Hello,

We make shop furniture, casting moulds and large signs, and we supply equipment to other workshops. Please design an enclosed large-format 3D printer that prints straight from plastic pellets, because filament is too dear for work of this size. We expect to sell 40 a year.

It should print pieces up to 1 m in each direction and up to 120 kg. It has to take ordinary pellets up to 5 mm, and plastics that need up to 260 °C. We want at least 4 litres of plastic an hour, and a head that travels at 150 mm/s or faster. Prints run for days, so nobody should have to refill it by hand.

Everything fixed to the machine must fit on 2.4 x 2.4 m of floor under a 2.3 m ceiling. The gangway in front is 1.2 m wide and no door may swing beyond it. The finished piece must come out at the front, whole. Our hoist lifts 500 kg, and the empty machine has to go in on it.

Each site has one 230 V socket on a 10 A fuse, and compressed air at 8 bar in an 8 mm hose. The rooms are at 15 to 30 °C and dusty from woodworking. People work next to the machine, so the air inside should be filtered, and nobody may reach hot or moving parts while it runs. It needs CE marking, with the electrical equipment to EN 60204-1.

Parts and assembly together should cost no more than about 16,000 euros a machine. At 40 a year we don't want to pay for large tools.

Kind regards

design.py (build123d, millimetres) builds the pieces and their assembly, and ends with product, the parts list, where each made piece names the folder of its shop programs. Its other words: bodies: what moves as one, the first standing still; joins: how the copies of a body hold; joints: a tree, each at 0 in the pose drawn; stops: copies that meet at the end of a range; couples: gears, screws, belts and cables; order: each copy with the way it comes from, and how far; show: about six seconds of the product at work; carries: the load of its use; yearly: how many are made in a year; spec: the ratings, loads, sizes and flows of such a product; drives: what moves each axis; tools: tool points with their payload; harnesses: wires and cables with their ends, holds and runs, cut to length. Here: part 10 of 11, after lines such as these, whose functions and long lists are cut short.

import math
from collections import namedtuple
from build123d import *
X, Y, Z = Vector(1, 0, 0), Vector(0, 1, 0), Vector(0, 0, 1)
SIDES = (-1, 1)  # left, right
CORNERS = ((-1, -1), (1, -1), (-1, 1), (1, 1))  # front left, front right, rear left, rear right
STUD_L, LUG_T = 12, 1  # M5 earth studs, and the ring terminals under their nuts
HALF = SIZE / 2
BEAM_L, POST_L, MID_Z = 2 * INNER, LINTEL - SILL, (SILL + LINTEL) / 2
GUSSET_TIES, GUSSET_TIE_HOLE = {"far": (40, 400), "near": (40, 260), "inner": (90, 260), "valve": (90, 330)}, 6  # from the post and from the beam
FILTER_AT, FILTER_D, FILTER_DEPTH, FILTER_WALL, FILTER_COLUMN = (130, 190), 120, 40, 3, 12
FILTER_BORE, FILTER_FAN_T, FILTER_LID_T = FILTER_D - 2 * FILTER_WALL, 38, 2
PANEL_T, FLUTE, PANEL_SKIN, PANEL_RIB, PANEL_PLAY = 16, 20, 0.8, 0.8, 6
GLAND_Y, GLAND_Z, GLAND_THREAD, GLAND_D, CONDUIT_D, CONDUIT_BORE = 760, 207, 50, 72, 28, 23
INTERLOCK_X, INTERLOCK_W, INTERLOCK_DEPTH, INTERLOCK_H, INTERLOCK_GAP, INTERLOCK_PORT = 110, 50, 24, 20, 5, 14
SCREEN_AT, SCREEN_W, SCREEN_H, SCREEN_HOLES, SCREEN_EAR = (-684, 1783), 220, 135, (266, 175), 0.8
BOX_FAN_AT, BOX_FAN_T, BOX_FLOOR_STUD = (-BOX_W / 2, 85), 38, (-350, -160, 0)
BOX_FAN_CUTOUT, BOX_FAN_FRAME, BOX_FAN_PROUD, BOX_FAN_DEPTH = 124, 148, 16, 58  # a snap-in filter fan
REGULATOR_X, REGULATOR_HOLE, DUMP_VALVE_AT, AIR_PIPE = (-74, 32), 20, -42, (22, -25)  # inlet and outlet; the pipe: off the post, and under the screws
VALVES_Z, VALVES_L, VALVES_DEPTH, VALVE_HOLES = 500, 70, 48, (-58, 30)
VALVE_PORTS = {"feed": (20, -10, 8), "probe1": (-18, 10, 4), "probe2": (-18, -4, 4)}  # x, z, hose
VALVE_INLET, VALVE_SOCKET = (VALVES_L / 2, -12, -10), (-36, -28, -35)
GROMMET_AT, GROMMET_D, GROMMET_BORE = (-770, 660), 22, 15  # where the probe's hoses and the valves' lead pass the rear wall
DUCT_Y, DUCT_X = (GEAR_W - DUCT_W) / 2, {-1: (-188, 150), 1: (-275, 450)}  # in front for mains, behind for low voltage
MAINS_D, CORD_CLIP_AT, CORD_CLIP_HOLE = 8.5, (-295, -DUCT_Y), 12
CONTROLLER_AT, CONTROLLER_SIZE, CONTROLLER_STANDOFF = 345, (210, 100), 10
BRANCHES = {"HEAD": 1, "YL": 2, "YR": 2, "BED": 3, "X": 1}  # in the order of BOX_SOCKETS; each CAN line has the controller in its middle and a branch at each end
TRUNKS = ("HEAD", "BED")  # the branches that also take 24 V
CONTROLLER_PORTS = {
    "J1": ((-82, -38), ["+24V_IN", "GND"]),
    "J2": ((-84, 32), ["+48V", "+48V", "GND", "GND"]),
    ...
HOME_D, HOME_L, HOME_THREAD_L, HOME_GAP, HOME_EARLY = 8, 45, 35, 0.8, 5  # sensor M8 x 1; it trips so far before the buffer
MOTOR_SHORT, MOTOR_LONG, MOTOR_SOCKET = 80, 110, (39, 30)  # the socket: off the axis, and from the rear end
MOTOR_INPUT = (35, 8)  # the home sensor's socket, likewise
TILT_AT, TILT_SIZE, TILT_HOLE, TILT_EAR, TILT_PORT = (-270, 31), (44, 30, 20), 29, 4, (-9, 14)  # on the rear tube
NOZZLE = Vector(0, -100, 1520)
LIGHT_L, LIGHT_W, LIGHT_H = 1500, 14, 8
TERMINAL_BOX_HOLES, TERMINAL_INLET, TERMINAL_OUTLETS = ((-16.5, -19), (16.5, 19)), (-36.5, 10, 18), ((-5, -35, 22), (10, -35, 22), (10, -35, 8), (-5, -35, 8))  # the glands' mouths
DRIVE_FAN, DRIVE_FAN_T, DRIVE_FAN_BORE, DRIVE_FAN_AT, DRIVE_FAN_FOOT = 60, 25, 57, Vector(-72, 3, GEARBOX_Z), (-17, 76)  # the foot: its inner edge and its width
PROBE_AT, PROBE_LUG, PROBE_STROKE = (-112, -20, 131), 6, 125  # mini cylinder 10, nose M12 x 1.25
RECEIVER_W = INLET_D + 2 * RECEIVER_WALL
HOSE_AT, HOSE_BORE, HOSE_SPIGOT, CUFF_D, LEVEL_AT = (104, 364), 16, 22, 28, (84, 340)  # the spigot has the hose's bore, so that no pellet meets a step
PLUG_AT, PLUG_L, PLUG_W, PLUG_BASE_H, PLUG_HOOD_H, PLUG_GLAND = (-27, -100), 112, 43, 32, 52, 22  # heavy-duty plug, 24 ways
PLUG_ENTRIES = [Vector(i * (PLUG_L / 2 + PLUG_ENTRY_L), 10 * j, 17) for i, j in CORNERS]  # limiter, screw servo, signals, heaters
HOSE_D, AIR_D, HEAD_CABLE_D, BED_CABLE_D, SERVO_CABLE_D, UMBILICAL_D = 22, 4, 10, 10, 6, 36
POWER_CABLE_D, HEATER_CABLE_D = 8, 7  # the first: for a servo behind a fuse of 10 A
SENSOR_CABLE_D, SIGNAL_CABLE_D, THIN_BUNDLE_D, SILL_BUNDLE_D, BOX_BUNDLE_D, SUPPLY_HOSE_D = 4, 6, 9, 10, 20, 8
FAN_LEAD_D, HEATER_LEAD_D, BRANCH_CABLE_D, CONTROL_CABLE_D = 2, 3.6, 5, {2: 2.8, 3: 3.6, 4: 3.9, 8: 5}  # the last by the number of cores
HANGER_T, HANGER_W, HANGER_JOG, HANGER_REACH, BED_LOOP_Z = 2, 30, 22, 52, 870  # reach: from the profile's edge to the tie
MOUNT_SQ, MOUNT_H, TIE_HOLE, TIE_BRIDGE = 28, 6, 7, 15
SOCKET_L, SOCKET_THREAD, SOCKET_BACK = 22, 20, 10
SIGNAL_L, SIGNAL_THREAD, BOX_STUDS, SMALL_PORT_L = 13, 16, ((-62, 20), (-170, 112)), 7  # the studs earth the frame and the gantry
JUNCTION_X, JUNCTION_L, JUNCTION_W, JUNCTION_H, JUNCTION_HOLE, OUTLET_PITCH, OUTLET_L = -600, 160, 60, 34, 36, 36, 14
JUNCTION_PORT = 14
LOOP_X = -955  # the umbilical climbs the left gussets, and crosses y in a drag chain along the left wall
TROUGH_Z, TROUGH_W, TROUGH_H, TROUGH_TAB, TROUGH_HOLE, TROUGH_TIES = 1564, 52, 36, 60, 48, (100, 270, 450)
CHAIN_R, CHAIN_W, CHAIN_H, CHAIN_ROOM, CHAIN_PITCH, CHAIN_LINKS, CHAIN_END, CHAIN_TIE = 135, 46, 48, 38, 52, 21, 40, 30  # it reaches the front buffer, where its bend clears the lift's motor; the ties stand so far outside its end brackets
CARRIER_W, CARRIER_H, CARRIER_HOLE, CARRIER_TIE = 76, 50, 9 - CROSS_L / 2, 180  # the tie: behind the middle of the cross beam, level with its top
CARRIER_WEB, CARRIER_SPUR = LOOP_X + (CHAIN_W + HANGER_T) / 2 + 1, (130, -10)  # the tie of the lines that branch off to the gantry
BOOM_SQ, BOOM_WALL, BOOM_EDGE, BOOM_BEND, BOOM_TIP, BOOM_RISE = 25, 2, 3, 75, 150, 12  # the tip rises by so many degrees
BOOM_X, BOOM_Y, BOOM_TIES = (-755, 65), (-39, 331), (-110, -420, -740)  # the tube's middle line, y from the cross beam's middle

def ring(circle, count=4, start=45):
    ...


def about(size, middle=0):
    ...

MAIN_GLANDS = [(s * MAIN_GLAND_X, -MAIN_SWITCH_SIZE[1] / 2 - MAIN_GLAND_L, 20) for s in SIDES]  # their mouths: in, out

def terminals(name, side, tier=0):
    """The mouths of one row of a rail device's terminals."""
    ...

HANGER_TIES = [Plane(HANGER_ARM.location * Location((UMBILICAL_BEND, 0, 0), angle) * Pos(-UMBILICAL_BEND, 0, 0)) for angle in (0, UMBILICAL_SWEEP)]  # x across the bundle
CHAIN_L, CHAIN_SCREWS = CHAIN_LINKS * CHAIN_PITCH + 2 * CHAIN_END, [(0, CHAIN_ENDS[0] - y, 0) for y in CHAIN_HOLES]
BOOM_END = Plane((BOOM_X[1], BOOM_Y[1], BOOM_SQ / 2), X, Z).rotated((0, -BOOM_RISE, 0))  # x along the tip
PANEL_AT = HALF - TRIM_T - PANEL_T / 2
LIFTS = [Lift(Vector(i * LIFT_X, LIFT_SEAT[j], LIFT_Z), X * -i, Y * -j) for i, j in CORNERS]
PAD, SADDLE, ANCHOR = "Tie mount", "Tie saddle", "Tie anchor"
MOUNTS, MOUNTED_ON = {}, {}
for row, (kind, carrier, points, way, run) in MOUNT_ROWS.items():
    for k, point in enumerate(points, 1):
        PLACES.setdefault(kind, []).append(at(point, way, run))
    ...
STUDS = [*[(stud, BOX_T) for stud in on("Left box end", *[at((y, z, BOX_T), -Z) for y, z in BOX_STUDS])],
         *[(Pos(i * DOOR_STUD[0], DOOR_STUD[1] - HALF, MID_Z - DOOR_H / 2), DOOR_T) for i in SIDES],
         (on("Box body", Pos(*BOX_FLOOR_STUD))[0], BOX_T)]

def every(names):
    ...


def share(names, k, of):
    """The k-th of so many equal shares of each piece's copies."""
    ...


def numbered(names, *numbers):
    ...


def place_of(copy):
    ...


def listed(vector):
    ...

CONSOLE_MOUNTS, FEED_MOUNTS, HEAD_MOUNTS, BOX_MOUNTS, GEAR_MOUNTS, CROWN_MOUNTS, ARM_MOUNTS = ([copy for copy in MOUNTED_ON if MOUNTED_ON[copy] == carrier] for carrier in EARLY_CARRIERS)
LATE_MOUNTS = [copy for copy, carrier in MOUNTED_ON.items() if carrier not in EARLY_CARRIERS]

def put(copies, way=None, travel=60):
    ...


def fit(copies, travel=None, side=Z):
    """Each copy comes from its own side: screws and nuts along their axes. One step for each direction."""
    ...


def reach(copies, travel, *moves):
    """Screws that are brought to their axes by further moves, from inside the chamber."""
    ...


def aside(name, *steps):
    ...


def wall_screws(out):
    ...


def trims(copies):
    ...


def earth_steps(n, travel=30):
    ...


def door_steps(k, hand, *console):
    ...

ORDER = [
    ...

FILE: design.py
    aside("trough", put("Umbilical trough-1"), put("Drag chain-1", Z), *fit("Chain screw")), put("@trough", -X, 100), *fit("Trough screw", 60),
    aside("boom", put("Boom foot-1"), put("Umbilical boom-1", Z)), put("@boom", Z), *fit("Boom screw, Boom foot screw", 60),
    *fit("Rivet nut"), put(every("Main switch, Main knob"), Y), put(every("Regulator, Valve block"), Y), *fit("Service screw", 100),
    *fit("Frame hanger, Frame hanger screw", 100), *fit("Interlock, Interlock screw", 60), *fit("Bridging plug", 150),
    *[step for mount in LATE_MOUNTS for step in fit([mount], 100)],
    *[step for k, hand in enumerate(("Left", "Right")) for step in (
        aside(f"{hand} wall".lower(), put(f"{hand} wall-1"), *trims(share("Side sill trim, Side head trim", k, 2) + share("Upright trim", k, 3)), *fit(share("Wall bolt, Wall nut, Wall rivet", k, 2), 25)),
        put(f"@{hand} wall".lower(), X * SIDES[k], 100), *wall_screws(X * SIDES[k]))],
    *fit("Wall gland", 200), *fit("Wall gland nut"), {"put": ["Conduit-1"], "in_place": "threaded"}, *fit("Box lid", 60), *fit("Lid screw"),
    aside("roof", put("Roof-1"), *trims(every("Roof trim"))), put("@roof", Z, 100), *reach(share("Trim screw", 3, 4), 150, Y * -60, Z * -500),
    *[step for k, jamb in enumerate(every("Left jamb, Right jamb")) for step in (aside(f"jamb {k + 1}", put(jamb), *fit(share("Jamb hinge nut", k, 2)), put(f"Jamb seal-{k + 1}", Y)),
                                                                               put(f"@jamb {k + 1}", -Y, 100))],
    *fit("Jamb screw", 100), *earth_steps(5, 100), *earth_steps(6, 100), *fit("Catch, Catch screw", 60),
    put("Base sheet-1", -Y, 1500), put(every("Part clamp"), Z), *fit("Clamp screw"), put("Printed rotor-1", -Y, 1500),
    aside("console cover", put("Console cover-1"), *fit(numbered("Signal socket, Signal socket nut", 6))),
    *door_steps(0, "Left", put("Screen-1", Y), put("Standoff washer-1", Y), put(every("Standoff"), Y), *fit("Console screw"), put(every("USB socket"), Y), *fit("USB screw"),
                put(every("Power switch, On key, Off key"), -Y), put("Stop disc-1", -Y), put(every("Stop body, Stop head"), -Y), *fit("Device nut"), put(every("Switch contacts, Stop contacts"), Y),
                put(CONSOLE_MOUNTS, Y), put("@console cover", Y, 100), *fit("Cover screw")),
    *door_steps(1, "Right", put("Meeting seal-1", -X)),
]

JOINS = [
    *[[f"{hand} pane tape-1", f"{hand} {other}-1", "glue"] for hand in ("Left", "Right") for other in ("door", "pane")],
    *[[f"{hand} {stile} stile-1", f"{hand} door-1", "weld"] for hand in ("Left", "Right") for stile in ("meeting", "hinge")],  # TIG, stitched along the flange and the border, and to both end flanges
    ["Umbilical boom-1", "Boom foot-1", "weld"],  # MAG, along both sides
    ["Printed rotor-1", "Base sheet-1", "weld"],  # by its first layer
    *[[nut, "Service post-1", "crimp"] for nut in every("Rivet nut")],
    *[[rivet, wall, "stake"] for rivet, wall in zip(every("Wall rivet"), every("Left wall, Right wall"))],
    *[[end, "Box body-1", "weld"] for end in every("Left box end, Right box end")],  # TIG
    ["Outlet pocket-1", "Left box end-1", "weld"],
    ["Outlet mat-1", "Outlet pocket-1", "rests"],
    ["Box fan-1", "Right box end-1", "snap"],
    ["Wall grommet-1", "Rear left wall-1", "snap"],
    *[[nut, "Box body-1", "press"] for nut in every("Lid nut")],
    *[[nut, jamb, "press"] for k, jamb in enumerate(every("Left jamb, Right jamb")) for nut in share("Jamb hinge nut", k, 2)],
    *[["Conduit-1", gland, "press"] for gland in every("Wall gland, Box gland")],  # push-in fittings
    *[["Roof-1", strip, "glue"] for strip in every("Roof trim")],  # bedded in glazing silicone
    *[[side, tube, "weld"] for side in every("Bed side tube") for tube in every("Bed end tube, Bed cross tube")],  # TIG, as are the bars
    *[[joist, other, "weld"] for joist in every("Bed joist") for other in every("Bed end tube, Bed rim")],
    *[[strip, carrier, "glue"] for strip, carrier in zip(every("Light strip"), every("Cross beam, Bed cross tube"))],
    *[[mount, MOUNTED_ON[mount], how] for kind, how in ((PAD, "glue"), (ANCHOR, "snap")) for mount in every(kind)],
    ["Feed bush-1", "Throat-1", "press"],
    ["Shaft seal-1", "Bearing housing-1", "press"],
    *[[heater, "Barrel-1", "clamp"] for heater in every("Heater")],
    *[[insert, "Head box-1", "press"] for insert in every("Head box insert")],
    *[[insert, "Filter drum-1", "press"] for insert in every("Filter insert")],
    *[[stud, sheet, "press"] for stud, sheet in zip(every("Earth stud"), every("Left box end, Left box end, Left door, Right door, Box body"))],
    *[[standoff, sheet, "press"] for name, sheet in (("Gear standoff", "Box body-1"), ("Controller standoff", "Gear plate-1")) for standoff in every(name)],
    *[[clip, "Top-hat rail-1", "clamp"] for clip in every("End clip")],
    *[[piece, "Receiver-1", "clamp"] for piece in every("Hose cuff, Dust filter")],
    ["Sensor bush-1", "Receiver-1", "glue"],
    *[[seal, carrier, "glue"] for seal, carrier in zip(every("Jamb seal, Meeting seal"), every("Left jamb, Right jamb, Right door"))],
    *[[seal, beam, "press"] for seal, beam in zip(every("Door seal"), numbered("Beam", 1, 5))],
]


# ======== Lines ========
def spot(copy, point):
    return listed(Plane(place_of(copy)).from_local_coords(point))


def tie(copy, point, along):
    return {"tie": copy, "at": spot(copy, point), "along": listed(along)}


def ties(row, d):
    """A tie on each mount of a row, round a bundle of that diameter."""
    return {name: tie(copy, (0, 0, MOUNT_H + d / 2), Plane(place_of(copy)).x_dir) for name, copy in MOUNTS.items() if name[:-1] == row}


def gusset_tie(copy, holes, d):
    """A tie through a pair of holes in one of the left gussets."""
    (out, up), corner = GUSSET_TIES[holes], place_of(copy).position
    return {"tie": copy, "at": listed(corner + (out, -d / 2, up if corner.Z < MID_Z else -up)), "along": listed(-Z)}


def end(copy, by, point, out, **more):
    plane = Plane(place_of(copy))
    return {"on": copy, "by": by, "at": spot(copy, point), "out": listed(plane.from_local_coords(out) - plane.origin), **more}


def box_end(n, pins):
    return end(f"Box socket-{n}", f"M23 {pins}", (0, 0, SOCKET_L), Z, keyed="coded inserts")


def motor_end(copy, length, **more):
    return end(copy, "M12 power 5", (MOTOR_SOCKET[0], 0, MOTOR_SOCKET[1] - length), X, **more)


def outlet_end(k):
    return end("Junction box-1", "M12 power 5", ((k - 1.5) * OUTLET_PITCH, 0, JUNCTION_H + OUTLET_L), Z, keyed="all four carry the same bus")


def signal_end(n, pins, **more):
    return end(f"Signal socket-{n}", f"M12 {pins}", (0, 0, SIGNAL_L), Z, keyed="coded inserts", **more)


def port_end(s, pins):
    return end("Junction box-1", f"M8 {pins}", (JUNCTION_L / 2 + SMALL_PORT_L, s * JUNCTION_PORT, JUNCTION_H / 2), X)


def interlock_end(n, s):
    return end(f"Interlock-{n}", "M8 6", (INTERLOCK_DEPTH / 2 + SMALL_PORT_L, s * INTERLOCK_PORT, INTERLOCK_H / 2), X, exit=listed(X * s), keyed="pins in, sockets out")


def strip_end(n, s):
    return end(f"Light strip-{n}", "lead", (s * LIGHT_L / 2, 0, LIGHT_H / 2), X * s)


def contact_end(copy, s):
    return end(copy, "ferrule", (0, s * 19, -38), Y * s, row=listed(X), pitch=10)


def stud_end(n, out):
    return {**end(f"Earth stud-{n}", "ring M5", (0, 0, STUDS[n - 1][1]), Z), "out": listed(out), "row": listed(Plane(STUDS[n - 1][0]).z_dir)}


def earth_screw_end(n, out):
    screw = every("Earth screw, Jamb earth screw")[n - 1]
    return {**end(screw, "ring M5", (0, 0, -LUG_T), Z), "out": listed(out), "row": listed(Plane(place_of(screw)).z_dir)}


def plug_end(k):
    return end("Plug base-1", "lead", PLUG_ENTRIES[k], X * CORNERS[k][0])


def gland_end(k):
    return end("Terminal box-1", "lead", TERMINAL_OUTLETS[k], -Y)


def valve_end(port):
    x, z, _ = VALVE_PORTS[port]
    return end("Valve block-1", "fitting", (x, -VALVES_DEPTH, z), -Y)


def cable(kind, d, start, finish, wires, pins=range(1, 13), far_pins=None):
    return {"kind": kind, "d": d, "from": start, "to": finish, "cores": [[net, str(a), str(b), colour, amps] for (net, colour, amps), a, b in zip(wires, pins, far_pins or pins)]}


def hose(kind, d, start, finish):
    return {"kind": kind, "d": d, "from": start, "to": finish}


def mains_cord(start, finish, stage):
    return cable("3x1.5 rubber mains cord H07RN-F", MAINS_D, start, finish, [("PE", "green-yellow", 0), (f"L{stage}", "brown", 5), (f"N{stage}", "blue", 5)])


def servo_bus(amps):
    return [("+48V", "red", amps), ("GND", "black", amps), ("CANH", "white 0.34 mm2", 0.05), ("CANL", "violet 0.34 mm2", 0.05), ("PE", "green-yellow", 0)]


def servo_cable(start, finish):
    return cable("5x0.75 hybrid robot cable with a twisted pair", SERVO_CABLE_D, start, finish, servo_bus(4.5))


def power_cable(start, finish, amps):
    return cable("5x1.5 hybrid robot cable with a twisted pair", POWER_CABLE_D, start, finish, servo_bus(amps))


def trunk_cable(d, start, finish):
    return cable("7x1.5 hybrid robot cable with a screened twisted pair", d, start, finish, servo_bus(8) + CONTROL_CORES)


def low_voltage(amps, *signals):
    return [("+24V", "brown", amps), ("GND", "blue", amps), *[(net, colour, 0.05) for net, colour in zip(signals, ("black", "white", "grey", "pink", "violet", "red", "green", "yellow", "orange", "tan"))]]


def sensor_cable(start, finish, amps, *signals, far_pins=None):
    return cable(f"{2 + len(signals)}x0.25 PUR robot cable", SENSOR_CABLE_D, start, finish, low_voltage(amps, *signals), SENSOR_PINS, far_pins)


def home_lead(n, motor, length, way, run, holds=()):
    return {"name": f"Home lead {n}", "after": WIRED_AFTER, "holds": dict(holds), "runs": [["sensor", *run, "motor"]], "cables": [sensor_cable("sensor", "motor", 0.02, f"HOME{n}")],
            "ends": {"sensor": end(f"Home sensor-{n}", "lead", (0, 0, HOME_L), Z), "motor": end(motor, "M8 3", (MOTOR_INPUT[0], 0, MOTOR_INPUT[1] - length), X, exit=listed(way))}}


def earth_strap(name, after, start, finish, *run):
    return {"name": name, "after": after, "ends": {"a": start, "b": finish}, "runs": [["a", *run, "b"]], "wires": [["PE", "a.1", "b.1", "2.5 mm2 flex green-yellow"]]}


def in_box(*run):
    """A run whose points are measured on the gear plate."""
    return [spot("Gear plate-1", step) if isinstance(step, tuple) else step for step in run]


def on_head(*run):
    """A run whose points are measured from the nozzle's tip."""
    return [listed(NOZZLE + step) if isinstance(step, tuple) else step for step in run]


def on_lift(lift, *run):
    """A run whose points are measured from a lift's seat: across, out and up."""
    return [listed(lift.seat + lift.across * step[0] + lift.out * step[1] + Z * step[2]) if isinstance(step, tuple) else step for step in run]


def dressed(run):
    return {"via": run, "dressed": True}


def fork(place, along):
    return {"at": place[0], "along": listed(along)}


def terminal_end(copy, side, poles=None, tier=0):
    mouths = {str(pole): mouth for pole, mouth in enumerate(terminals(copy.rpartition("-")[0], side, tier), 1) if poles is None or pole in poles}
    pins = {"pins": {pole: spot(copy, mouth) for pole, mouth in mouths.items()}} if len(mouths) > 1 else {}
    return end(copy, "ferrule", sum(mouths.values(), Vector()) / len(mouths), Y * side, **pins)


def solder_cups(socket, ways):
    cups = {str(pin): spot(socket, (x, y, -SOCKET_BACK)) for pin, (x, y) in enumerate(ring(SOCKET_THREAD - 6, ways), 1)}
    return end(socket, "solder", (0, 0, -SOCKET_BACK), -Z, pins=cups)


def duct(side, stations, height):
    """The breakouts in the front or the rear duct, and the runs between them, which fill under half of it."""
    stops = list(stations.items())
    return ({stop: fork(in_box((x, side * DUCT_Y, height)), X) for stop, x in stops},
            [dressed([a, far - near + 1, b]) for (a, near), (b, far) in zip(stops, stops[1:])])


def chained(net, kind, amps, *pins):
    """Wires from terminal to terminal; two in one terminal share a twin ferrule."""
    return [[net, a, b, kind, amps] for a, b in zip(pins, pins[1:])]


def multicore(kind, d, start, finish, *cores):
    """A core: net, its pin at each end, colour, amps."""
    return {"kind": f"{len(cores)}x{kind}", "d": d, "from": start, "to": finish, "cores": [[net, str(a), str(b), colour, amps] for net, a, b, colour, amps in cores]}


def control_cable(start, finish, *cores):
    """A core: net, its pin at each end, amps. The colours follow DIN 47100."""
    return multicore("0.25 twisted control cable", CONTROL_CABLE_D[len(cores)], start, finish, *[(net, a, b, colour, amps) for (net, a, b, amps), colour in zip(cores, CORE_COLOURS)])


def thermocouple_lead(start, finish, net, plus, minus):
    return multicore("0.25 twisted pair, thermocouple K, glass silk 400 C", CONTROL_CABLE_D[2], start, finish, (f"{net}+", *plus, "green", 0), (f"{net}-", *minus, "white", 0))


def branch_cable(n, name, line):
    """From a servo socket to its plug on the controller: the CAN pair, with the 48 V of a single servo or the 24 V of a trunk."""
    bus, ends = [(f"CANH>CAN{line}_H", 3, 3), (f"CANL>CAN{line}_L", 4, 4)], (f"socket{n}", f"J{n + 2}")
    if name in TRUNKS:
        return control_cable(*ends, *[(*core, 0.05) for core in bus], (f"+24V>+24V_{name}", 6, 5, 1), ("GND", 7, 6, 1))
    return multicore("0.75 hybrid cable with a twisted pair", BRANCH_CABLE_D, *ends, (f"+48V>+48V_{name}", 1, 1, "red", 4.5), ("GND", 2, 2, "black", 4.5),
                     *[(*core, f"{colour} 0.25 mm2", 0.05) for core, colour in zip(bus, CORE_COLOURS)])


def branch_wires(n, name):
    """A servo socket's earth, and the 48 V of a trunk."""
    socket, plug, size = f"socket{n}", f"J{n + 2}", "2.5 mm2" if name in TRUNKS else "0.75 mm2"
    power = [[f"+48V>+48V_{name}", f"{socket}.1", f"{plug}.1", f"{size} red", 8], ["GND", f"{socket}.2", f"{plug}.2", f"{size} black", 8]]
    return [["PE", f"{socket}.5", f"earth.{n}", f"{size} green-yellow", 0], *(power if name in TRUNKS else [])]


# Supplies: mains 230 V from a plug to the main switch and its residual-current breaker of 10 A outside, and by the conduit to the filter; from there 24 V 5 A for the controls and,
# behind two contactors in series, 48 V 20 A for the servos (screw 8 A, lifts 8 A, gantry 2 A), and the heaters, which have a breaker of 3 A.
# The safety relay drops both contactors and both valves at the stop button, the off key or an open door. The limiter lies before the heaters' relays, and has a sensor of its own in each heater band.
# Air, 6 bar: from the shut-off valve and regulator to the valves under them, all outside; one works the probe, the other blows the pellets up from the venturi in the bin outside.
# Umbilical: one cable for screw servo (48 V, CAN), fans and sensors (24 V), one for the three heaters (230 V, a solid-state relay each), one for the limiter's thermocouples; the probe's air (6 bar) and the pellets.
# It crosses y in a drag chain, and x in a loop from the boom that stays above the nozzle. On the way, the y servos, the filter fan, the x servo and the gantry's light and earth branch off.
# Bed cable: four lift servos with their brakes (48 V, CAN), the tilt sensor and the lights under the bed (24 V).
# Front cable: the console (24 V, CAN, on, off, both stop channels) and the door interlocks in series. Each home sensor is plugged into the drive of its own servo.
CONTROL_CORES = [("+24V", "orange", 1.5), ("GND", "grey", 1.5)]

SENSOR_PINS = (1, 3, 4, 2)  # M8 and M12, IEC 60947-5-2: plus, 0 V, output, second output
HEAD_CONTROL_PINS, LIMIT_PINS = (6, 7, 3, 4), range(13, 19)  # of the head's plug: 24 V, 0 V and CAN, its pins 1 and 2 being the 48 V; the limiter's thermocouples
ZONES = (1, 2, 3)
LIMIT_CORES = [(f"LIMIT{n}{pole}", colour, 0) for n in ZONES for pole, colour in (("+", "green"), ("-", "white"))]
VALVE_CORES = [("COIL1", "brown", 0.25), ("FEED", "blue", 0.13), ("PROBE", "black", 0.13)]
HEATER_CORES = [("HEAT1", 1, 11, "brown", 0.7), ("HEAT2", 2, 12, "black", 0.7), ("HEAT3", 4, 23, "grey", 0.7), ("N_HEAT", 5, 24, "blue", 2),
                ("PE", 3, "PE", "green-yellow", 0)]  # pins at the box and at the head's plug, where three empty rows part them from the low voltages
KEY_NETS = ("S11", "S12", "S21", "S22", "ON1", "ON2", "OFF1", "OFF2")  # to and from the stop button's two contacts, the on key and the off key
CONSOLE_CORES = low_voltage(0.6, "CANH", "CANL", *KEY_NETS)
CONSOLE_DEVICES = {"screen": ("+24V", "GND", "CANH", "CANL"), "stop": ("S11", "S21"), "stop2": ("S12", "S22"), "switch": ("ON1", "OFF1"), "switch2": ("ON2", "OFF2")}
DOOR_NETS, PANEL_LOADS = ("DOOR1", "DOOR2"), (("doors", 5, "GND", 0.1), ("lamp", 7, "GND", 0.45), ("filter", 9, "GND>FILTER", 0.5))
CORE_COLOURS = ("white", "brown", "green", "yellow", "grey", "pink", "blue", "red")
LIVE, NEUTRAL, EARTH, PLUS, MINUS, SIGNAL = "1.5 mm2 brown", "1.5 mm2 blue", "1.5 mm2 green-yellow", "0.34 mm2 orange", "0.34 mm2 grey", "0.25 mm2 violet"
FRONT_FORKS, FRONT_RUNS = duct(-1, {"f1": -178, "f2": -130, "f3": -85, "f4": -22, "f5": 66, "f6": 122}, 13)
REAR_FORKS, REAR_RUNS = duct(1, {"r1": -262, "r2": -185, "r3": -101, "r4": -12, "r5": 100, "r6": 155, "r7": 215, "r8": 260, "r9": 320}, 16)
BESIDE_BOOM = (BOOM_SQ + UMBILICAL_D) / 2
WIRED_AFTER, BOX_WIRED_AFTER = LATE_MOUNTS[-1], "Box fan-1"
THROUGH_WALL = [[GROMMET_AT[0], y, GROMMET_AT[1]] for y in about(2 * PANEL_T, PANEL_AT)]
HARNESSES = [
    {"name": "Umbilical", "after": WIRED_AFTER,
     "ends": {"head": {**end("Plug hood-1", "heavy-duty 24", (PLUG_L / 2 + PLUG_GLAND, 0, PLUG_GLAND), X), "on": "Plug base-1", "drawn": "Plug hood-1"},
              "receiver": end("Receiver-1", "fitting", (RECEIVER_W / 2 + HOSE_SPIGOT, *HOSE_AT), X),
              "pellets": {"by": "open", "at": [-HALF + 15, 0, HOSE_D / 2 + 1], "out": listed(Y)},
              **{f"box{n}": box_end(n, pins) for n, pins in ((1, 8), (2, 6), (3, 6), (5, 6))},
              "heaters": end("Heater socket-1", "M23 6", (0, 0, SOCKET_L), Z, keyed="power insert"), "limit": end("Limiter socket-1", "M12 8", (0, 0, SIGNAL_L), Z, keyed="coded inserts"),
              "box earth": stud_end(2, Z), "gantry earth": earth_screw_end(2, -X),
              **{f"y{n}": motor_end(f"Gantry motor-{n}", MOTOR_SHORT) for n in (1, 2)}, "x": motor_end("Gantry motor-3", MOTOR_SHORT, exit=listed(Z)),
              "lamp": end("Light strip-1", "lead", (18 - LIGHT_L / 2, 0, LIGHT_H), Z), "lamp plug": signal_end(4, 4),
              "fan": end("Filter fan-1", "lead", (FILTER_D / 2, 0, FILTER_FAN_T / 2), X), "fan plug": signal_end(1, 3),
              **{f"air{n}": valve_end(f"probe{n}") for n in (1, 2)}, "valves": end("Valve block-1", "M8 4", VALVE_SOCKET, -X), "valves plug": signal_end(5, 4),
              **{f"probe{n}": end("Probe-1", "fitting", (0, 7.5, z), Y) for n, z in ((1, 6), (2, PROBE_STROKE + 32))}},
     "holds": {**{name: tie("Head hanger-1", seat.origin, -seat.y_dir) for name, seat in zip(("neck", "carriage"), HANGER_TIES)},
               "boom1": tie("Umbilical boom-1", BOOM_END.from_local_coords((BOOM_TIP - TIE_BRIDGE, -BESIDE_BOOM, 0)), -BOOM_END.x_dir),
               **{f"boom{n}": tie("Umbilical boom-1", (x, BOOM_Y[1] - BESIDE_BOOM, BOOM_SQ / 2 - drop), -X) for n, x, drop in zip((2, 3, 4), BOOM_TIES, (0, 0, BESIDE_BOOM))},
               "lamp tie": tie("Umbilical boom-1", (BOOM_X[0] + (BOOM_SQ + SENSOR_CABLE_D) / 2, 80, 8), Y),
               "carrier": tie("Umbilical carrier-1", (CARRIER_WEB - (HANGER_T + UMBILICAL_D) / 2, CARRIER_TIE, 0), -Y),
               "branches": tie("Umbilical carrier-1", (CARRIER_WEB + (HANGER_T + SILL_BUNDLE_D) / 2, *CARRIER_SPUR), -Y),
               **{f"trough{n}": tie("Umbilical trough-1", (0, y, UMBILICAL_D / 2), -Y) for n, y in enumerate(TROUGH_TIES, 1)},
               "high1": gusset_tie("Gusset-3", "far", UMBILICAL_D), "spur1": gusset_tie("Gusset-3", "inner", 2 * SERVO_CABLE_D), "valve tie": gusset_tie("Gusset-1", "valve", 2 * AIR_D),
               "low1": gusset_tie("Gusset-1", "far", UMBILICAL_D), "low2": gusset_tie("Gusset-1", "near", UMBILICAL_D), **ties("crown", THIN_BUNDLE_D), **ties("feed", 2 * AIR_D),
               "outside": fork([[-775, 1050, 600]], -Z)},
     "runs": [on_head("head", 385, (140, -92, 398), (185, -48, 362), (180, 22, 335), (150, 48, 300), "neck"),
              on_head("receiver", 215, (116, 91, 348), (142, 55, 304), "neck"),
              on_head("neck", 195, (128, 48, 280), (95, 64, 284), (50, 62, 256), "feed1", 225, (-90, 45, 220), (-112, 25, 150), "probe1"),
              on_head("feed1", 165, (-90, 40, 270), "probe2"),
              {"via": ["neck", 156, "carriage", 1075, [430, -120, 1700], [600, -75, 1745], [650, 5, 1835], [545, 58, 1912], [370, 62, 1925], "boom1"], "cover": "sleeve"},
              {"via": ["boom1", 315, "boom2", 310, "boom3", 323, "boom4", 285, [-915, 25, 1850], "carrier"], "cover": "sleeve"},
              {"via": ["carrier", CHAIN_L + 2 * CHAIN_TIE, "trough1"], "chain": True, "in": "Drag chain-1"},
              {"via": ["trough1", 170, "trough2", 180, "trough3", 670, [LOOP_X, 620, 1615], [-945, 765, 1668], [-885, 850, 1674], [-825, 884, 1610], "high1", 961, "low1", 140, "low2"], "cover": "sleeve"},
              ["carrier", 185, [-930, -12, 1845], [-905, -50, 1842], "branches", 265, [-918, -138, 1820], [-912, -132, 1760], [-885, -112, 1690], "x"],
              ["branches", 310, [-900, -145, 1835], [-830, -100, 1830], [-755, -88, 1846], [-738, -125, 1866], "lamp tie", 150, [-735, -265, 1888], "lamp"], ["branches", 155, [-905, -170, 1825], "gantry earth"],
              ["high1", 170, "spur1", 355, [-735, 885, 1800], [-680, 868, 1875], "crown1", 301, "crown2", 301, "crown3", 301, "crown4", 301, "crown5", 205, [660, 845, 1830], "y2"],
              ["crown4", 360, [400, 880, 1830], [500, 921, 1770], "fan"], ["spur1", 230, [-735, 875, 1710], [-690, 835, 1750], "y1"],
              ["low2", 430, [-775, 835, 250], [-720, 790, 115], "fan plug"], ["low2", 460, [-770, 795, 250], [-725, 730, 130], "lamp plug"], ["low2", 510, [-805, 815, 250], [-770, 745, 105], "box5"],
              *[["low2", length, [x, 845, 250], [x + 15, 822, z], f"box{n}"] for n, length, x, z in ((1, 450, -780, 100), (2, 395, -760, 130), (3, 340, -740, 170))],
              ["low2", 265, [-785, 880, 330], [-735, 890, 380], "valve tie", 345, [-768, 915, 610], *THROUGH_WALL, "outside"], ["low2", 345, [-740, 810, 250], "valves plug"],
              *[["outside", length, [-810, 1095, z + 15], [-860, 1095, z], f"air{n}"] for n, length, z in ((1, 210, 512), (2, 230, 492))], ["outside", 175, [-780, 1032, 490], "valves"],
              ["low2", 400, [-775, 790, 270], [-735, 715, 165], "heaters"], ["low2", 320, [-730, 840, 260], "limit"], ["low2", 470, [-760, 780, 280], [-620, 690, 220], "box earth"],
              ["low2", 1210, [-815, 860, 250], [-815, 815, 120], [-820, 730, 28], [-880, 560, 14], [-930, 280, 14], "pellets"]],
     "cables": [trunk_cable(HEAD_CABLE_D, "box1", "head"), multicore("0.75 robot cable 600 V", HEATER_CABLE_D, "heaters", "head", *HEATER_CORES),
                cable("6x0.25 screened twisted-pair robot cable, thermocouple extension KX", SIGNAL_CABLE_D, "limit", "head", LIMIT_CORES, far_pins=LIMIT_PINS),
                cable("3x0.25 PUR robot cable", SENSOR_CABLE_D, "valves plug", "valves", VALVE_CORES, SENSOR_PINS),
                hose("black antistatic PU pellet hose with a wire spiral, bore 16", HOSE_D, "pellets", "receiver"), *[hose("black PU air hose", AIR_D, f"air{n}", f"probe{n}") for n in (1, 2)],
                servo_cable("box2", "y1"), servo_cable("box3", "y2"), servo_cable("box5", "x"), sensor_cable("fan plug", "fan", 0.5), sensor_cable("lamp plug", "lamp", 0.45)],
     "wires": [["PE", "box earth.1", "gantry earth.1", "2.5 mm2 flex green-yellow", 0]]},
    {"name": "Screw lead", "after": WIRED_AFTER,
     "ends": {"plug": plug_end(1), "motor": motor_end("Screw motor-1", MOTOR_LONG, exit=listed(-X))},
     "runs": [on_head("plug", 160, (78, -92, 372), (84, -50, 390), "motor")],
     "cables": [power_cable("plug", "motor", 8)]},
    {"name": "Front cable", "after": WIRED_AFTER,
     "ends": {"console plug": signal_end(2, 12), "console": signal_end(6, 12, after="@left door"), "doors plug": signal_end(3, 8), "doors": interlock_end(1, -1)},
     "holds": {**ties("post", SILL_BUNDLE_D), **ties("sill", SILL_BUNDLE_D), **ties("lintel", SIGNAL_CABLE_D)},
     "runs": [{"via": ["post2", 441, "post3", 441, "post4", 425, [-885, -860, 185], [-885, -750, 155], "sill1", 303, "sill2", 303, "sill3", 303, "sill4", 272, "sill5"], "cover": "ties"},
              ["sill5", 360, [-850, 670, 150], [-760, 688, 65], "console plug"], ["sill5", 350, [-850, 675, 155], [-750, 688, 95], "doors plug"],
              ["post2", 455, [-860, -925, 1300], [-800, -950, 1430], "console"],
              ["post2", 441, "post1", 395, [-880, -910, 1760], [-840, -912, 1875], "lintel1", 262, "lintel2", 262, "lintel3", 105, "doors"]],
     "cables": [cable("12x0.14 screened twisted-pair robot cable", SIGNAL_CABLE_D, "console plug", "console", CONSOLE_CORES), sensor_cable("doors plug", "doors", 0.1, *DOOR_NETS)]},
    {"name": "Interlock link", "after": WIRED_AFTER,
     "ends": {"left": interlock_end(1, 1), "right": interlock_end(2, -1)},
     "runs": [["left", 190, "right"]],
     "cables": [sensor_cable("left", "right", 0.05, "LINK1", "LINK2")]},
    {"name": "Console", "after": CONSOLE_MOUNTS[-1],
     "ends": {"socket": end("Signal socket-6", "lead", (0, 0, -9), -Z), "screen": end("Screen-1", "pluggable 3.81 4", (10, -SCREEN_H / 2 - 10, -16), -Y, row=listed(X)),
              **{name + suffix: contact_end(f"{name.title()} contacts-1", s) for name in ("stop", "switch") for suffix, s in (("", -1), ("2", 1))}},
     "holds": {**ties("console", SIGNAL_CABLE_D), "fork": {"at": [-525, -968, 1690], "along": listed(Z)}},
     "runs": [["socket", 125, [-800, -970, 1660], [-775, -982, 1645], "console1", 165, "console2", 100, [-535, -975, 1650], "fork"], ["console1", 110, [-690, -984, 1650], "screen"],
              ["console2", 145, [-530, -965, 1665], [-495, -962, 1680], "stop"], ["fork", 140, [-520, -962, 1765], [-498, -962, 1778], "stop2"],
              ["fork", 140, [-518, -968, 1775], "switch"], ["fork", 235, [-525, -962, 1855], [-503, -962, 1875], "switch2"]],
     "cables": [control_cable("socket", device, *[(net, pin, terminal, amps) for pin, (net, _, amps) in enumerate(CONSOLE_CORES, 1) for terminal, own in enumerate(nets, 1) if own == net])
                for device, nets in CONSOLE_DEVICES.items()]},
    *[{"name": f"USB lead {n}", "after": CONSOLE_MOUNTS[-1],
       "ends": {"socket": end(f"USB socket-{n}", "lead", (0, rise, -30), -Z), "screen": end("Screen-1", "USB-A", (x, -SCREEN_H / 2 - 10, -22), -Y, row=listed(X), keyed="either port serves")},
       "runs": [["socket", length, [-535, -946, 1645 + rise], "screen"]],
       "cables": [{"kind": "USB cable", "d": 3.5, "from": "socket", "to": "screen", "amps": 0.5}]} for n, x, rise, length in ((1, 85, 4, 140), (2, 55, -4, 200))],
    *[home_lead(n, f"Lift motor-{n}", MOTOR_LONG, lift.across, on_lift(lift, 155, (55, 100, -66), (98, 82, -52), f"lift{n}-1", 220, (108, 90, 70), (92, 118, 135)), ties(f"lift{n}-", SENSOR_CABLE_D))
      for n, lift in enumerate(LIFTS, 1)],
    home_lead(5, "Gantry motor-1", MOTOR_SHORT, Y, [190, [-788, 562, 1887], [-845, 622, 1888], "yhomeleft1", 145, [-905, 725, 1890], "yhomeleft2", 295, [-895, 870, 1850], [-820, 885, 1770]], ties("yhomeleft", SENSOR_CABLE_D)),
    home_lead(6, "Gantry motor-2", MOTOR_SHORT, Y, [165, [970, 565, 1882], [935, 610, 1886], "yhomeright1", 136, "yhomeright2", 295, [895, 870, 1850], [820, 885, 1770]], ties("yhomeright", SENSOR_CABLE_D)),
    home_lead(7, "Gantry motor-3", MOTOR_SHORT, X, [120, [-685, -185, 1720], "xhome1", 265, [-810, -205, 1695], [-812, -145, 1620]], ties("xhome", SENSOR_CABLE_D)),
    earth_strap("Frame earth", "Earth screw-1", stud_end(1, -Y), earth_screw_end(1, X), 195, [-610, 760, 22], [-640, 820, 25]),
    earth_strap("Bed earth", WIRED_AFTER, end("Junction box-1", "lead", (8 - JUNCTION_L / 2, 8 - JUNCTION_W / 2, JUNCTION_H), Z), earth_screw_end(3, X), 130, [-685, 732, 585]),
    *[earth_strap(f"{hand} door earth", f"@{hand} door".lower(), earth_screw_end(5 + k, -Z), stud_end(3 + k, Y), 400, [i * 870, -940, 350], [i * 805, -890, 250], [i * 795, -915, 170])
      for k, (hand, i) in enumerate(zip(("Left", "Right"), SIDES))],
    {"name": "Tilt lead", "after": WIRED_AFTER,
     "ends": {"port": port_end(-1, 4), "sensor": end("Tilt sensor-1", "M8 4", (-TILT_SIZE[0] / 2 - SMALL_PORT_L, *TILT_PORT), -X)},
     "runs": [["port", 160, "sensor"]],
     "cables": [cable("4x0.25 screened twisted-pair cable", SENSOR_CABLE_D, "port", "sensor", low_voltage(0.05, "CANH", "CANL"))]},
    {"name": "Light link", "after": WIRED_AFTER,
     "ends": {"rear": strip_end(3, -1), "front": strip_end(2, -1)},
     "holds": ties("link", SENSOR_CABLE_D),
     "runs": [["rear", 225, [-850, 205, 480], [-882, 160, 490], "link1", 260, "link2", 190, [-880, -178, 488], [-840, -198, 482], "front"]],
     "cables": [sensor_cable("rear", "front", 0.45)]},
    {"name": "Bed cable", "after": WIRED_AFTER,
     "ends": {"box": box_end(4, 8), "bed": end("Junction box-1", "M23 8", (-JUNCTION_L / 2 - SOCKET_L, 0, JUNCTION_H / 2), -X)},
     "holds": {"anchor": tie("Frame hanger-1", (HANGER_REACH, 0, HANGER_JOG + BED_CABLE_D / 2), -Z), **ties("arm", BED_CABLE_D), "riser1": gusset_tie("Gusset-1", "inner", BED_CABLE_D)},
     "runs": [["bed", 235, [-800, 695, 520], [-885, 712, 495], "arm1", 1020, [-938, 722, 1040], [-880, 785, 1135], [-820, 850, 1040], "anchor", 485, "riser1", 480, [-790, 820, 250], [-790, 790, 110], [-715, 772, 65], "box"]],
     "cables": [trunk_cable(BED_CABLE_D, "box", "bed")]},
    {"name": "Front left lift", "after": WIRED_AFTER,
     "ends": {"outlet": outlet_end(1), "motor": motor_end("Lift motor-1", MOTOR_LONG, exit=listed(-Z))},
     "holds": ties("left", POWER_CABLE_D),
     "runs": [["outlet", 500, [-660, 795, 515], [-760, 680, 478], [-890, 590, 482], "left1", 531, "left2", 531, "left3", 330, [-905, -690, 485], [-912, -718, 560], "motor"]],
     "cables": [power_cable("outlet", "motor", 4.5)]},
    {"name": "Rear left lift", "after": WIRED_AFTER,
     "ends": {"outlet": outlet_end(0), "motor": motor_end("Lift motor-3", MOTOR_LONG, exit=listed(X))},
     "runs": [["outlet", 325, [-700, 795, 570], [-800, 772, 655], "motor"]],
     "cables": [power_cable("outlet", "motor", 4.5)]},
    {"name": "Right lifts", "after": WIRED_AFTER,
     "ends": {"outlet1": outlet_end(2), "outlet2": outlet_end(3), "front": motor_end("Lift motor-2", MOTOR_LONG, exit=listed(-Z)), "back": motor_end("Lift motor-4", MOTOR_LONG, exit=listed(-Z)),
              "port": port_end(1, 3), "light": strip_end(3, 1)},
     "holds": {**ties("rear", 2 * POWER_CABLE_D), **ties("right", POWER_CABLE_D + SENSOR_CABLE_D)},
     "runs": [["outlet1", 320, [-540, 810, 542], [-440, 720, 542], "rear1"], ["outlet2", 265, [-510, 790, 542], [-440, 710, 542], "rear1"], ["rear1", 551, "rear2", 551, "rear3", 270, [880, 745, 565], "back"],
              ["rear3", 355, [860, 690, 510], [915, 620, 478], "right1", 531, "right2", 531, "right3", 330, [915, -690, 485], [915, -718, 560], "front"],
              ["port", 140, "rear1"], ["right1", 385, [905, 340, 480], [835, 245, 484], "light"]],
     "cables": [power_cable("outlet1", "front", 4.5), power_cable("outlet2", "back", 4.5), sensor_cable("port", "light", 0.9)]},
    {"name": "Supply cord", "after": WIRED_AFTER,
     "ends": {"plug": {"by": "open", "at": [-620, HALF + 60, MAINS_D / 2 + 1], "out": listed(-X)}, "switch": end("Main switch-1", "lead", MAIN_GLANDS[0], -Y)},
     "runs": [["switch", 1200, [-830, 1025, 920], [-720, 1050, 760], [-710, 1060, 120], "plug"]],
     "cables": [mains_cord("plug", "switch", "_IN")]},
    {"name": "Services", "after": "Conduit-1",
     "ends": {"switch": end("Main switch-1", "lead", MAIN_GLANDS[1], -Y, fitted_in_place=True), "infeed": terminal_end("Mains filter-1", -1)},
     "holds": {**ties("corner", MAINS_D), "clip": {"by": "Cord clip-1", "at": spot("Cord clip-1", (0, 0, MAINS_D / 2 + 1.2)), "along": listed(X)}},
     "runs": [["switch", 345, [-960, 1012, 970], [-1005, 965, 900], "corner1", 362, "corner2"],
              in_box("corner2", 1175, [-1050, 870, 330], [-1080, 790, 240], [-HALF - 20, GLAND_Y, GLAND_Z], (-720, 35, 188), (-610, 35, 112), (-540, 35, 109), (-495, 35, 109),
                     (-445, 20, 112), (-395, -80, 90), (-345, -98, 25), "clip", 110, (-247, -105, 20), (-225, -92, 40), "infeed")],
     "cables": [mains_cord("switch", "infeed", "0")]},
    {"name": "Air supply", "after": WIRED_AFTER,
     "ends": {"regulator": end("Regulator-1", "fitting", (REGULATOR_X[1], -AIR_PIPE[0], AIR_PIPE[1]), X), "valves": end("Valve block-1", "fitting", VALVE_INLET, X)},
     "runs": [["regulator", 295, [-985, 1020, 655], [-985, 1014, 530], "valves"]],
     "cables": [hose("blue PU hose 8x6", SUPPLY_HOSE_D, "regulator", "valves")]},
    {"name": "Feed air", "after": WIRED_AFTER,
     "ends": {"feed": valve_end("feed"), "venturi": {"by": "open", "at": [-HALF, HALF + 100, SUPPLY_HOSE_D / 2 + 1], "out": listed(X)}},
     "runs": [["feed", 580, [-910, 1105, 440], [-915, 1100, 110], "venturi"]],
     "cables": [hose("blue PU hose 8x6", SUPPLY_HOSE_D, "feed", "venturi")]},
    earth_strap("Infeed earth", BOX_WIRED_AFTER, terminal_end("Mains filter-1", 1, [1]), terminal_end("Earth block-1", 1, [7]), 75, *in_box((-251, 64, 36), (-261, 48, 30))),
    {"name": "Contactor links", "after": BOX_WIRED_AFTER,
     "ends": {f"K{n}": terminal_end(f"Contactor-{n}", 1, (1, 2)) for n in (1, 2)},
     "runs": [dressed(in_box("K1", 71, (-111, 60, 44), "K2"))],
     "wires": [["L2", "K1.1", "K2.1", LIVE, 4.5], ["N2", "K1.2", "K2.2", NEUTRAL, 4.5]]},
    {"name": "Mains", "after": BOX_WIRED_AFTER,
     "ends": {"socket": solder_cups("Heater socket-1", 5), "stud": stud_end(5, X), "earth": terminal_end("Earth block-1", -1, (1, 2, 3, 4)), "filter": terminal_end("Mains filter-1", 1, (2, 3)),
              "24 V": terminal_end("Control supply-1", -1), "48 V": terminal_end("Servo supply-1", -1, (1, 2, 3)), "limiter": terminal_end("Limiter-1", -1, (1, 2)),
              "breaker": terminal_end("Heater breaker-1", -1), "fused": terminal_end("Heater breaker-1", 1),
              **{f"K{n}": terminal_end(f"Contactor-{n}", -1, (1, 2)) for n in (1, 2)}, **{f"relay{n}": terminal_end(f"Heater relay-{n}", -1) for n in (1, 2, 3)}},
     "holds": {"bay2": ties("bay", 8)["bay2"], "f0": fork(in_box((-298, -62, 22)), X), **FRONT_FORKS},
     "runs": [*FRONT_RUNS, *[dressed(in_box(*run)) for run in (
         ("socket", 248, (-480, -25, 118), (-465, -72, 70), (-440, -75, 2), "bay2", 73, "f0", 128, (-228, -62, 14), (-201, -84, 13), "f1"), ("stud", 60, "f0"), ("f0", 39, "earth"),
         ("f1", 245, (-182, -84, 52), (-204, -58, 82), (-210, 40, 84), (-214, 66, 66), "filter"), ("f1", 95, (-171, -87, 70), "24 V"), ("f2", 83, (-130, -84, 48), "K1"), ("f3", 82, (-86, -84, 48), "K2"),
         ("f4", 109, (-14, -87, 80), "48 V"), ("f5", 78, (58, -84, 50), (59, -68, 54), "breaker"), ("f5", 243, (68, -84, 60), (68, -40, 86), (68, 40, 86), (60, 66, 66), "fused"),
         ("f5", 74, (79, -84, 48), (79, -68, 50), "limiter"), ("f6", 68, (110, -84, 48), "relay1"), ("f6", 66, (124, -84, 48), "relay2"), ("f6", 68, (136, -84, 48), "relay3"))]],
     "wires": [*chained("L1", LIVE, 5, "filter.2", "K1.1"), *chained("N1", NEUTRAL, 5, "filter.3", "K1.2"), *chained("L1", LIVE, 0.6, "K1.1", "24 V.1"), *chained("N1", NEUTRAL, 0.6, "K1.2", "24 V.2"),
               *chained("L", LIVE, 4, "48 V.1", "K2.1", "breaker.1"), *chained("N", NEUTRAL, 4, "48 V.2", "K2.2", "breaker.2"), ["L_FUSED", "fused.1", "limiter.1", LIVE, 2],
               *chained("L_HEAT", LIVE, 2, "limiter.2", "relay1.1", "relay2.1", "relay3.1"),
               *[[net, source, f"socket.{pin}", kind, amps] for (net, pin, _, _, amps), source, kind in
                 zip(HEATER_CORES, ("relay1.2", "relay2.2", "relay3.2", "fused.2", "earth.4"), (LIVE, LIVE, LIVE, NEUTRAL, EARTH))],
               *[["PE", f"earth.{n}", pin, EARTH, 0] for n, pin in enumerate(("stud.1", "24 V.3", "48 V.3"), 1)]]},
    {"name": "Control", "after": BOX_WIRED_AFTER,
     "ends": {**{port: {"board": "Controller board-1", "ref": port, "keyed": "coding pegs", "fitted_in_place": True} for port in CONTROLLER_PORTS},
              **{f"socket{n}": solder_cups(f"Box socket-{n}", 7 if name in TRUNKS else 5) for n, name in enumerate(BRANCHES, 1)}, "limit": end("Limiter socket-1", "lead", (0, 0, -9), -Z),
              **{name: end(f"Signal socket-{n}", "lead", (0, 0, -9), -Z) for n, name in enumerate(("filter", "console", "doors", "lamp", "valves"), 1)},
              "earth": terminal_end("Earth block-1", 1, range(1, 7)), "24 V": terminal_end("Control supply-1", 1, (1, 2)), "48 V": terminal_end("Servo supply-1", 1, range(2, 7)),
              "limiter": terminal_end("Limiter-1", 1, (1, 2, 3)), "sensors": terminal_end("Limiter-1", 1, tier=1),
              **{f"K{n}": terminal_end(f"Contactor-{n}", 1, tier=1) for n in (1, 2)}, **{f"relay{n}": terminal_end(f"Heater relay-{n}", 1) for n in (1, 2, 3)},
              "keys": terminal_end("Safety relay-1", 1, range(1, 9)), "safety": terminal_end("Safety relay-1", 1, tier=1),
              "fan": end("Box fan-1", "spade 2.8", (0, -FILTER_D / 2, BOX_FAN_DEPTH - BOX_FAN_T / 2), -Y, row=listed(X), pitch=8)},
     "holds": {"bay1": ties("bay", BOX_BUNDLE_D)["bay1"], **ties("gap", THIN_BUNDLE_D), **ties("apron", SIGNAL_CABLE_D), **REAR_FORKS,
               "servos": fork(in_box((-430, 66, 30)), X - Z / 2), "signals": fork(in_box((-435, 5, 40)), X + Y / 2 - Z / 2)},
     "runs": [*REAR_RUNS, *[dressed(in_box(*run)) for run in (
         ("socket1", 89, "servos"), ("socket2", 104, "servos"), ("socket3", 138, (-478, 98, 95), "servos"), ("socket4", 86, "servos"), ("socket5", 79, "signals"), ("valves", 166, (-475, 62, 140), (-462, 66, 70), "servos"),
         ("limit", 181, (-470, 102, 140), (-460, 95, 70), "servos"), ("filter", 96, "servos"), ("console", 92, "signals"), ("doors", 91, "signals"), ("lamp", 90, "signals"), ("servos", 74, "bay1"), ("signals", 94, "bay1"), ("bay1", 113, (-295, 84, 16), "r1"),
         ("r1", 95, (-262, 84, 48), (-275, 62, 50), "earth"), ("r2", 93, (-174, 87, 70), "24 V"), ("r3", 106, (-119, 82, 58), "K1"), ("r3", 106, (-83, 82, 58), "K2"),
         ("r4", 108, (-2, 88, 80), "48 V"), ("r5", 75, (82, 84, 48), (78, 68, 50), "limiter"), ("r5", 100, (94, 84, 55), (88, 62, 68), "sensors"),
         ("r5", 67, (110, 84, 48), "relay1"), ("r5", 72, (122, 84, 48), "relay2"), ("r6", 70, (136, 84, 48), "relay3"),
         ("r5", 126, (140, 88, 45), (162, 84, 78), "keys"), ("r6", 127, (168, 92, 85), "safety"), ("r7", 140, (234, 84, 50), (226, 55, 56), "gap1", 140, (222, -55, 10), (255, -78, 10), "apron1"),
         ("gap1", 106, (226, -36, 32), (246, -40, 58), "J1"), ("gap1", 170, (232, -52, 30), (285, -50, 68), "J8"), ("apron1", 148, (355, -72, 35), (382, -54, 68), "J9"),
         ("J9", 168, (405, -44, 72), (435, -80, 78), (466, -108, 74), "fan"), ("r7", 126, (248, 84, 52), (261, 55, 66), "J2"),
         *[(stop, length, (x - 38, DUCT_Y, 40), (x - 16, 78, 80), (x - 3, 52, 94), port) for stop, length, port in (("r7", 187, "J3"), ("r8", 175, "J4"), ("r8", 200, "J5"), ("r9", 176, "J6"), ("r9", 205, "J7"))
           for x in [CONTROLLER_AT + CONTROLLER_PORTS[port][0][0]]])]],
     "cables": [*[branch_cable(n, name, line) for n, (name, line) in enumerate(BRANCHES.items(), 1)],
                cable("6x0.25 twisted-pair cable, thermocouple extension KX", BRANCH_CABLE_D, "limit", "sensors", LIMIT_CORES),
                control_cable("console", "J8", ("+24V>+24V_PANEL", 1, 1, 0.6), ("GND", 2, 2, 0.6), ("CANH>CAN3_H", 3, 3, 0.05), ("CANL>CAN3_L", 4, 4, 0.05)),
                *[control_cable(name, "J8", ("+24V>+24V_PANEL", SENSOR_PINS[0], pin, amps), (back, SENSOR_PINS[1], pin + 1, amps)) for name, pin, back, amps in PANEL_LOADS],
                control_cable("console", "keys", *[(net, pin + 4, pin, 0.05) for pin, net in enumerate(KEY_NETS, 1)]),
                control_cable("doors", "safety", *[(net, SENSOR_PINS[pin + 1], pin, 0.05) for pin, net in enumerate(DOOR_NETS, 1)]),
                control_cable("J9", "safety", ("+24V_GEAR", 1, 3, 0.4), ("GND", 2, 4, 0.4), ("SAFE", 6, 5, 0.05)),
                control_cable("safety", "K1", ("COIL1", 6, 1, 0.4), ("MIRROR1", 8, 3, 0.05)), control_cable("safety", "K2", ("COIL2", 7, 1, 0.15), ("MIRROR3", 9, 4, 0.05)),
                control_cable("J9", "valves", ("FEED", 9, 3, 0.13), ("PROBE", 10, 4, 0.13)),
                control_cable("J9", "fan", ("+24V_GEAR", 11, 1, 0.2), ("COOL", 12, 2, 0.2))],
     "wires": [*[wire for n, name in enumerate(BRANCHES, 1) for wire in branch_wires(n, name)], ["GND>PE", "48 V.6", "earth.6", EARTH, 0],
               ["+24V_IN", "24 V.1", "J1.1", "1.5 mm2 orange", 4], ["GND", "24 V.2", "J1.2", "1.5 mm2 grey", 4], ["COIL1", "K1.1", "valves.1", PLUS, 0.25],
               *[[net, f"48 V.{pin + 1}", f"J2.{pin}", "2.5 mm2 black" if net == "GND" else "2.5 mm2 red", 10] for pin, net in enumerate(CONTROLLER_PORTS["J2"][1], 1)],
               *chained("+24V_GEAR", PLUS, 0.1, "safety.3", "relay3.1", "relay2.1", "relay1.1", "limiter.1"), *chained("GND", MINUS, 0.35, "safety.4", "limiter.2", "K2.2", "K1.2"),
               *[[net, a, b, SIGNAL, 0.05] for net, a, b in (*[(f"SSR{n}", f"J9.{n + 2}", f"relay{n}.2") for n in (1, 2, 3)], ("TRIP", "limiter.3", "J9.7"), ("MIRROR2", "K1.4", "K2.3"))]]},
    {"name": "Head signals", "after": HEAD_MOUNTS[-1],
     "ends": {"plug": plug_end(2), "fan": end("Drive fan-1", "lead", (-DRIVE_FAN / 2, 0, DRIVE_FAN_T / 2), -X), **{port: {"board": "Head board-1", "ref": port} for port in ("J1", "J4")},
              "level": end("Level sensor-1", "M12 3", (0, 0, 58), Z, exit=listed(-Y)), "probe": end("Probe-1", "lead", (0, 0, PROBE_STROKE + 46), Z, after="@head box")},
     "holds": ties("spine", 8),
     "runs": [on_head("plug", 185, (-115, -72, 362), (-92, -34, 345), "spine1"), on_head("plug", 90, (-110, -78, 378), (-90, -50, 394), "fan"),
              on_head("level", 180, (-88, -10, 325), "spine1"), on_head("probe", 110, (-100, -26, 325), "spine1"),
              on_head("spine1", 72, (-76, -17, 218), "J1"), on_head("spine1", 90, (-72, -12, 216), (-72, -8, 202), "J4")],
     "cables": [cable("4x0.25 screened twisted-pair cable", SENSOR_CABLE_D, "plug", "J1", low_voltage(0.8, "CANH", "CANL"), HEAD_CONTROL_PINS, (1, 2, 3, 4)),
                cable("2x0.25 PUR robot cable", SENSOR_CABLE_D, "plug", "fan", low_voltage(0.13), HEAD_CONTROL_PINS, (1, 2)),  # sheathed, for the gland to grip
                sensor_cable("level", "J4", 0.02, "LEVEL", far_pins=(1, 2, 3)), sensor_cable("probe", "J4", 0.02, "TOUCH", far_pins=(4, 5, 6))]},
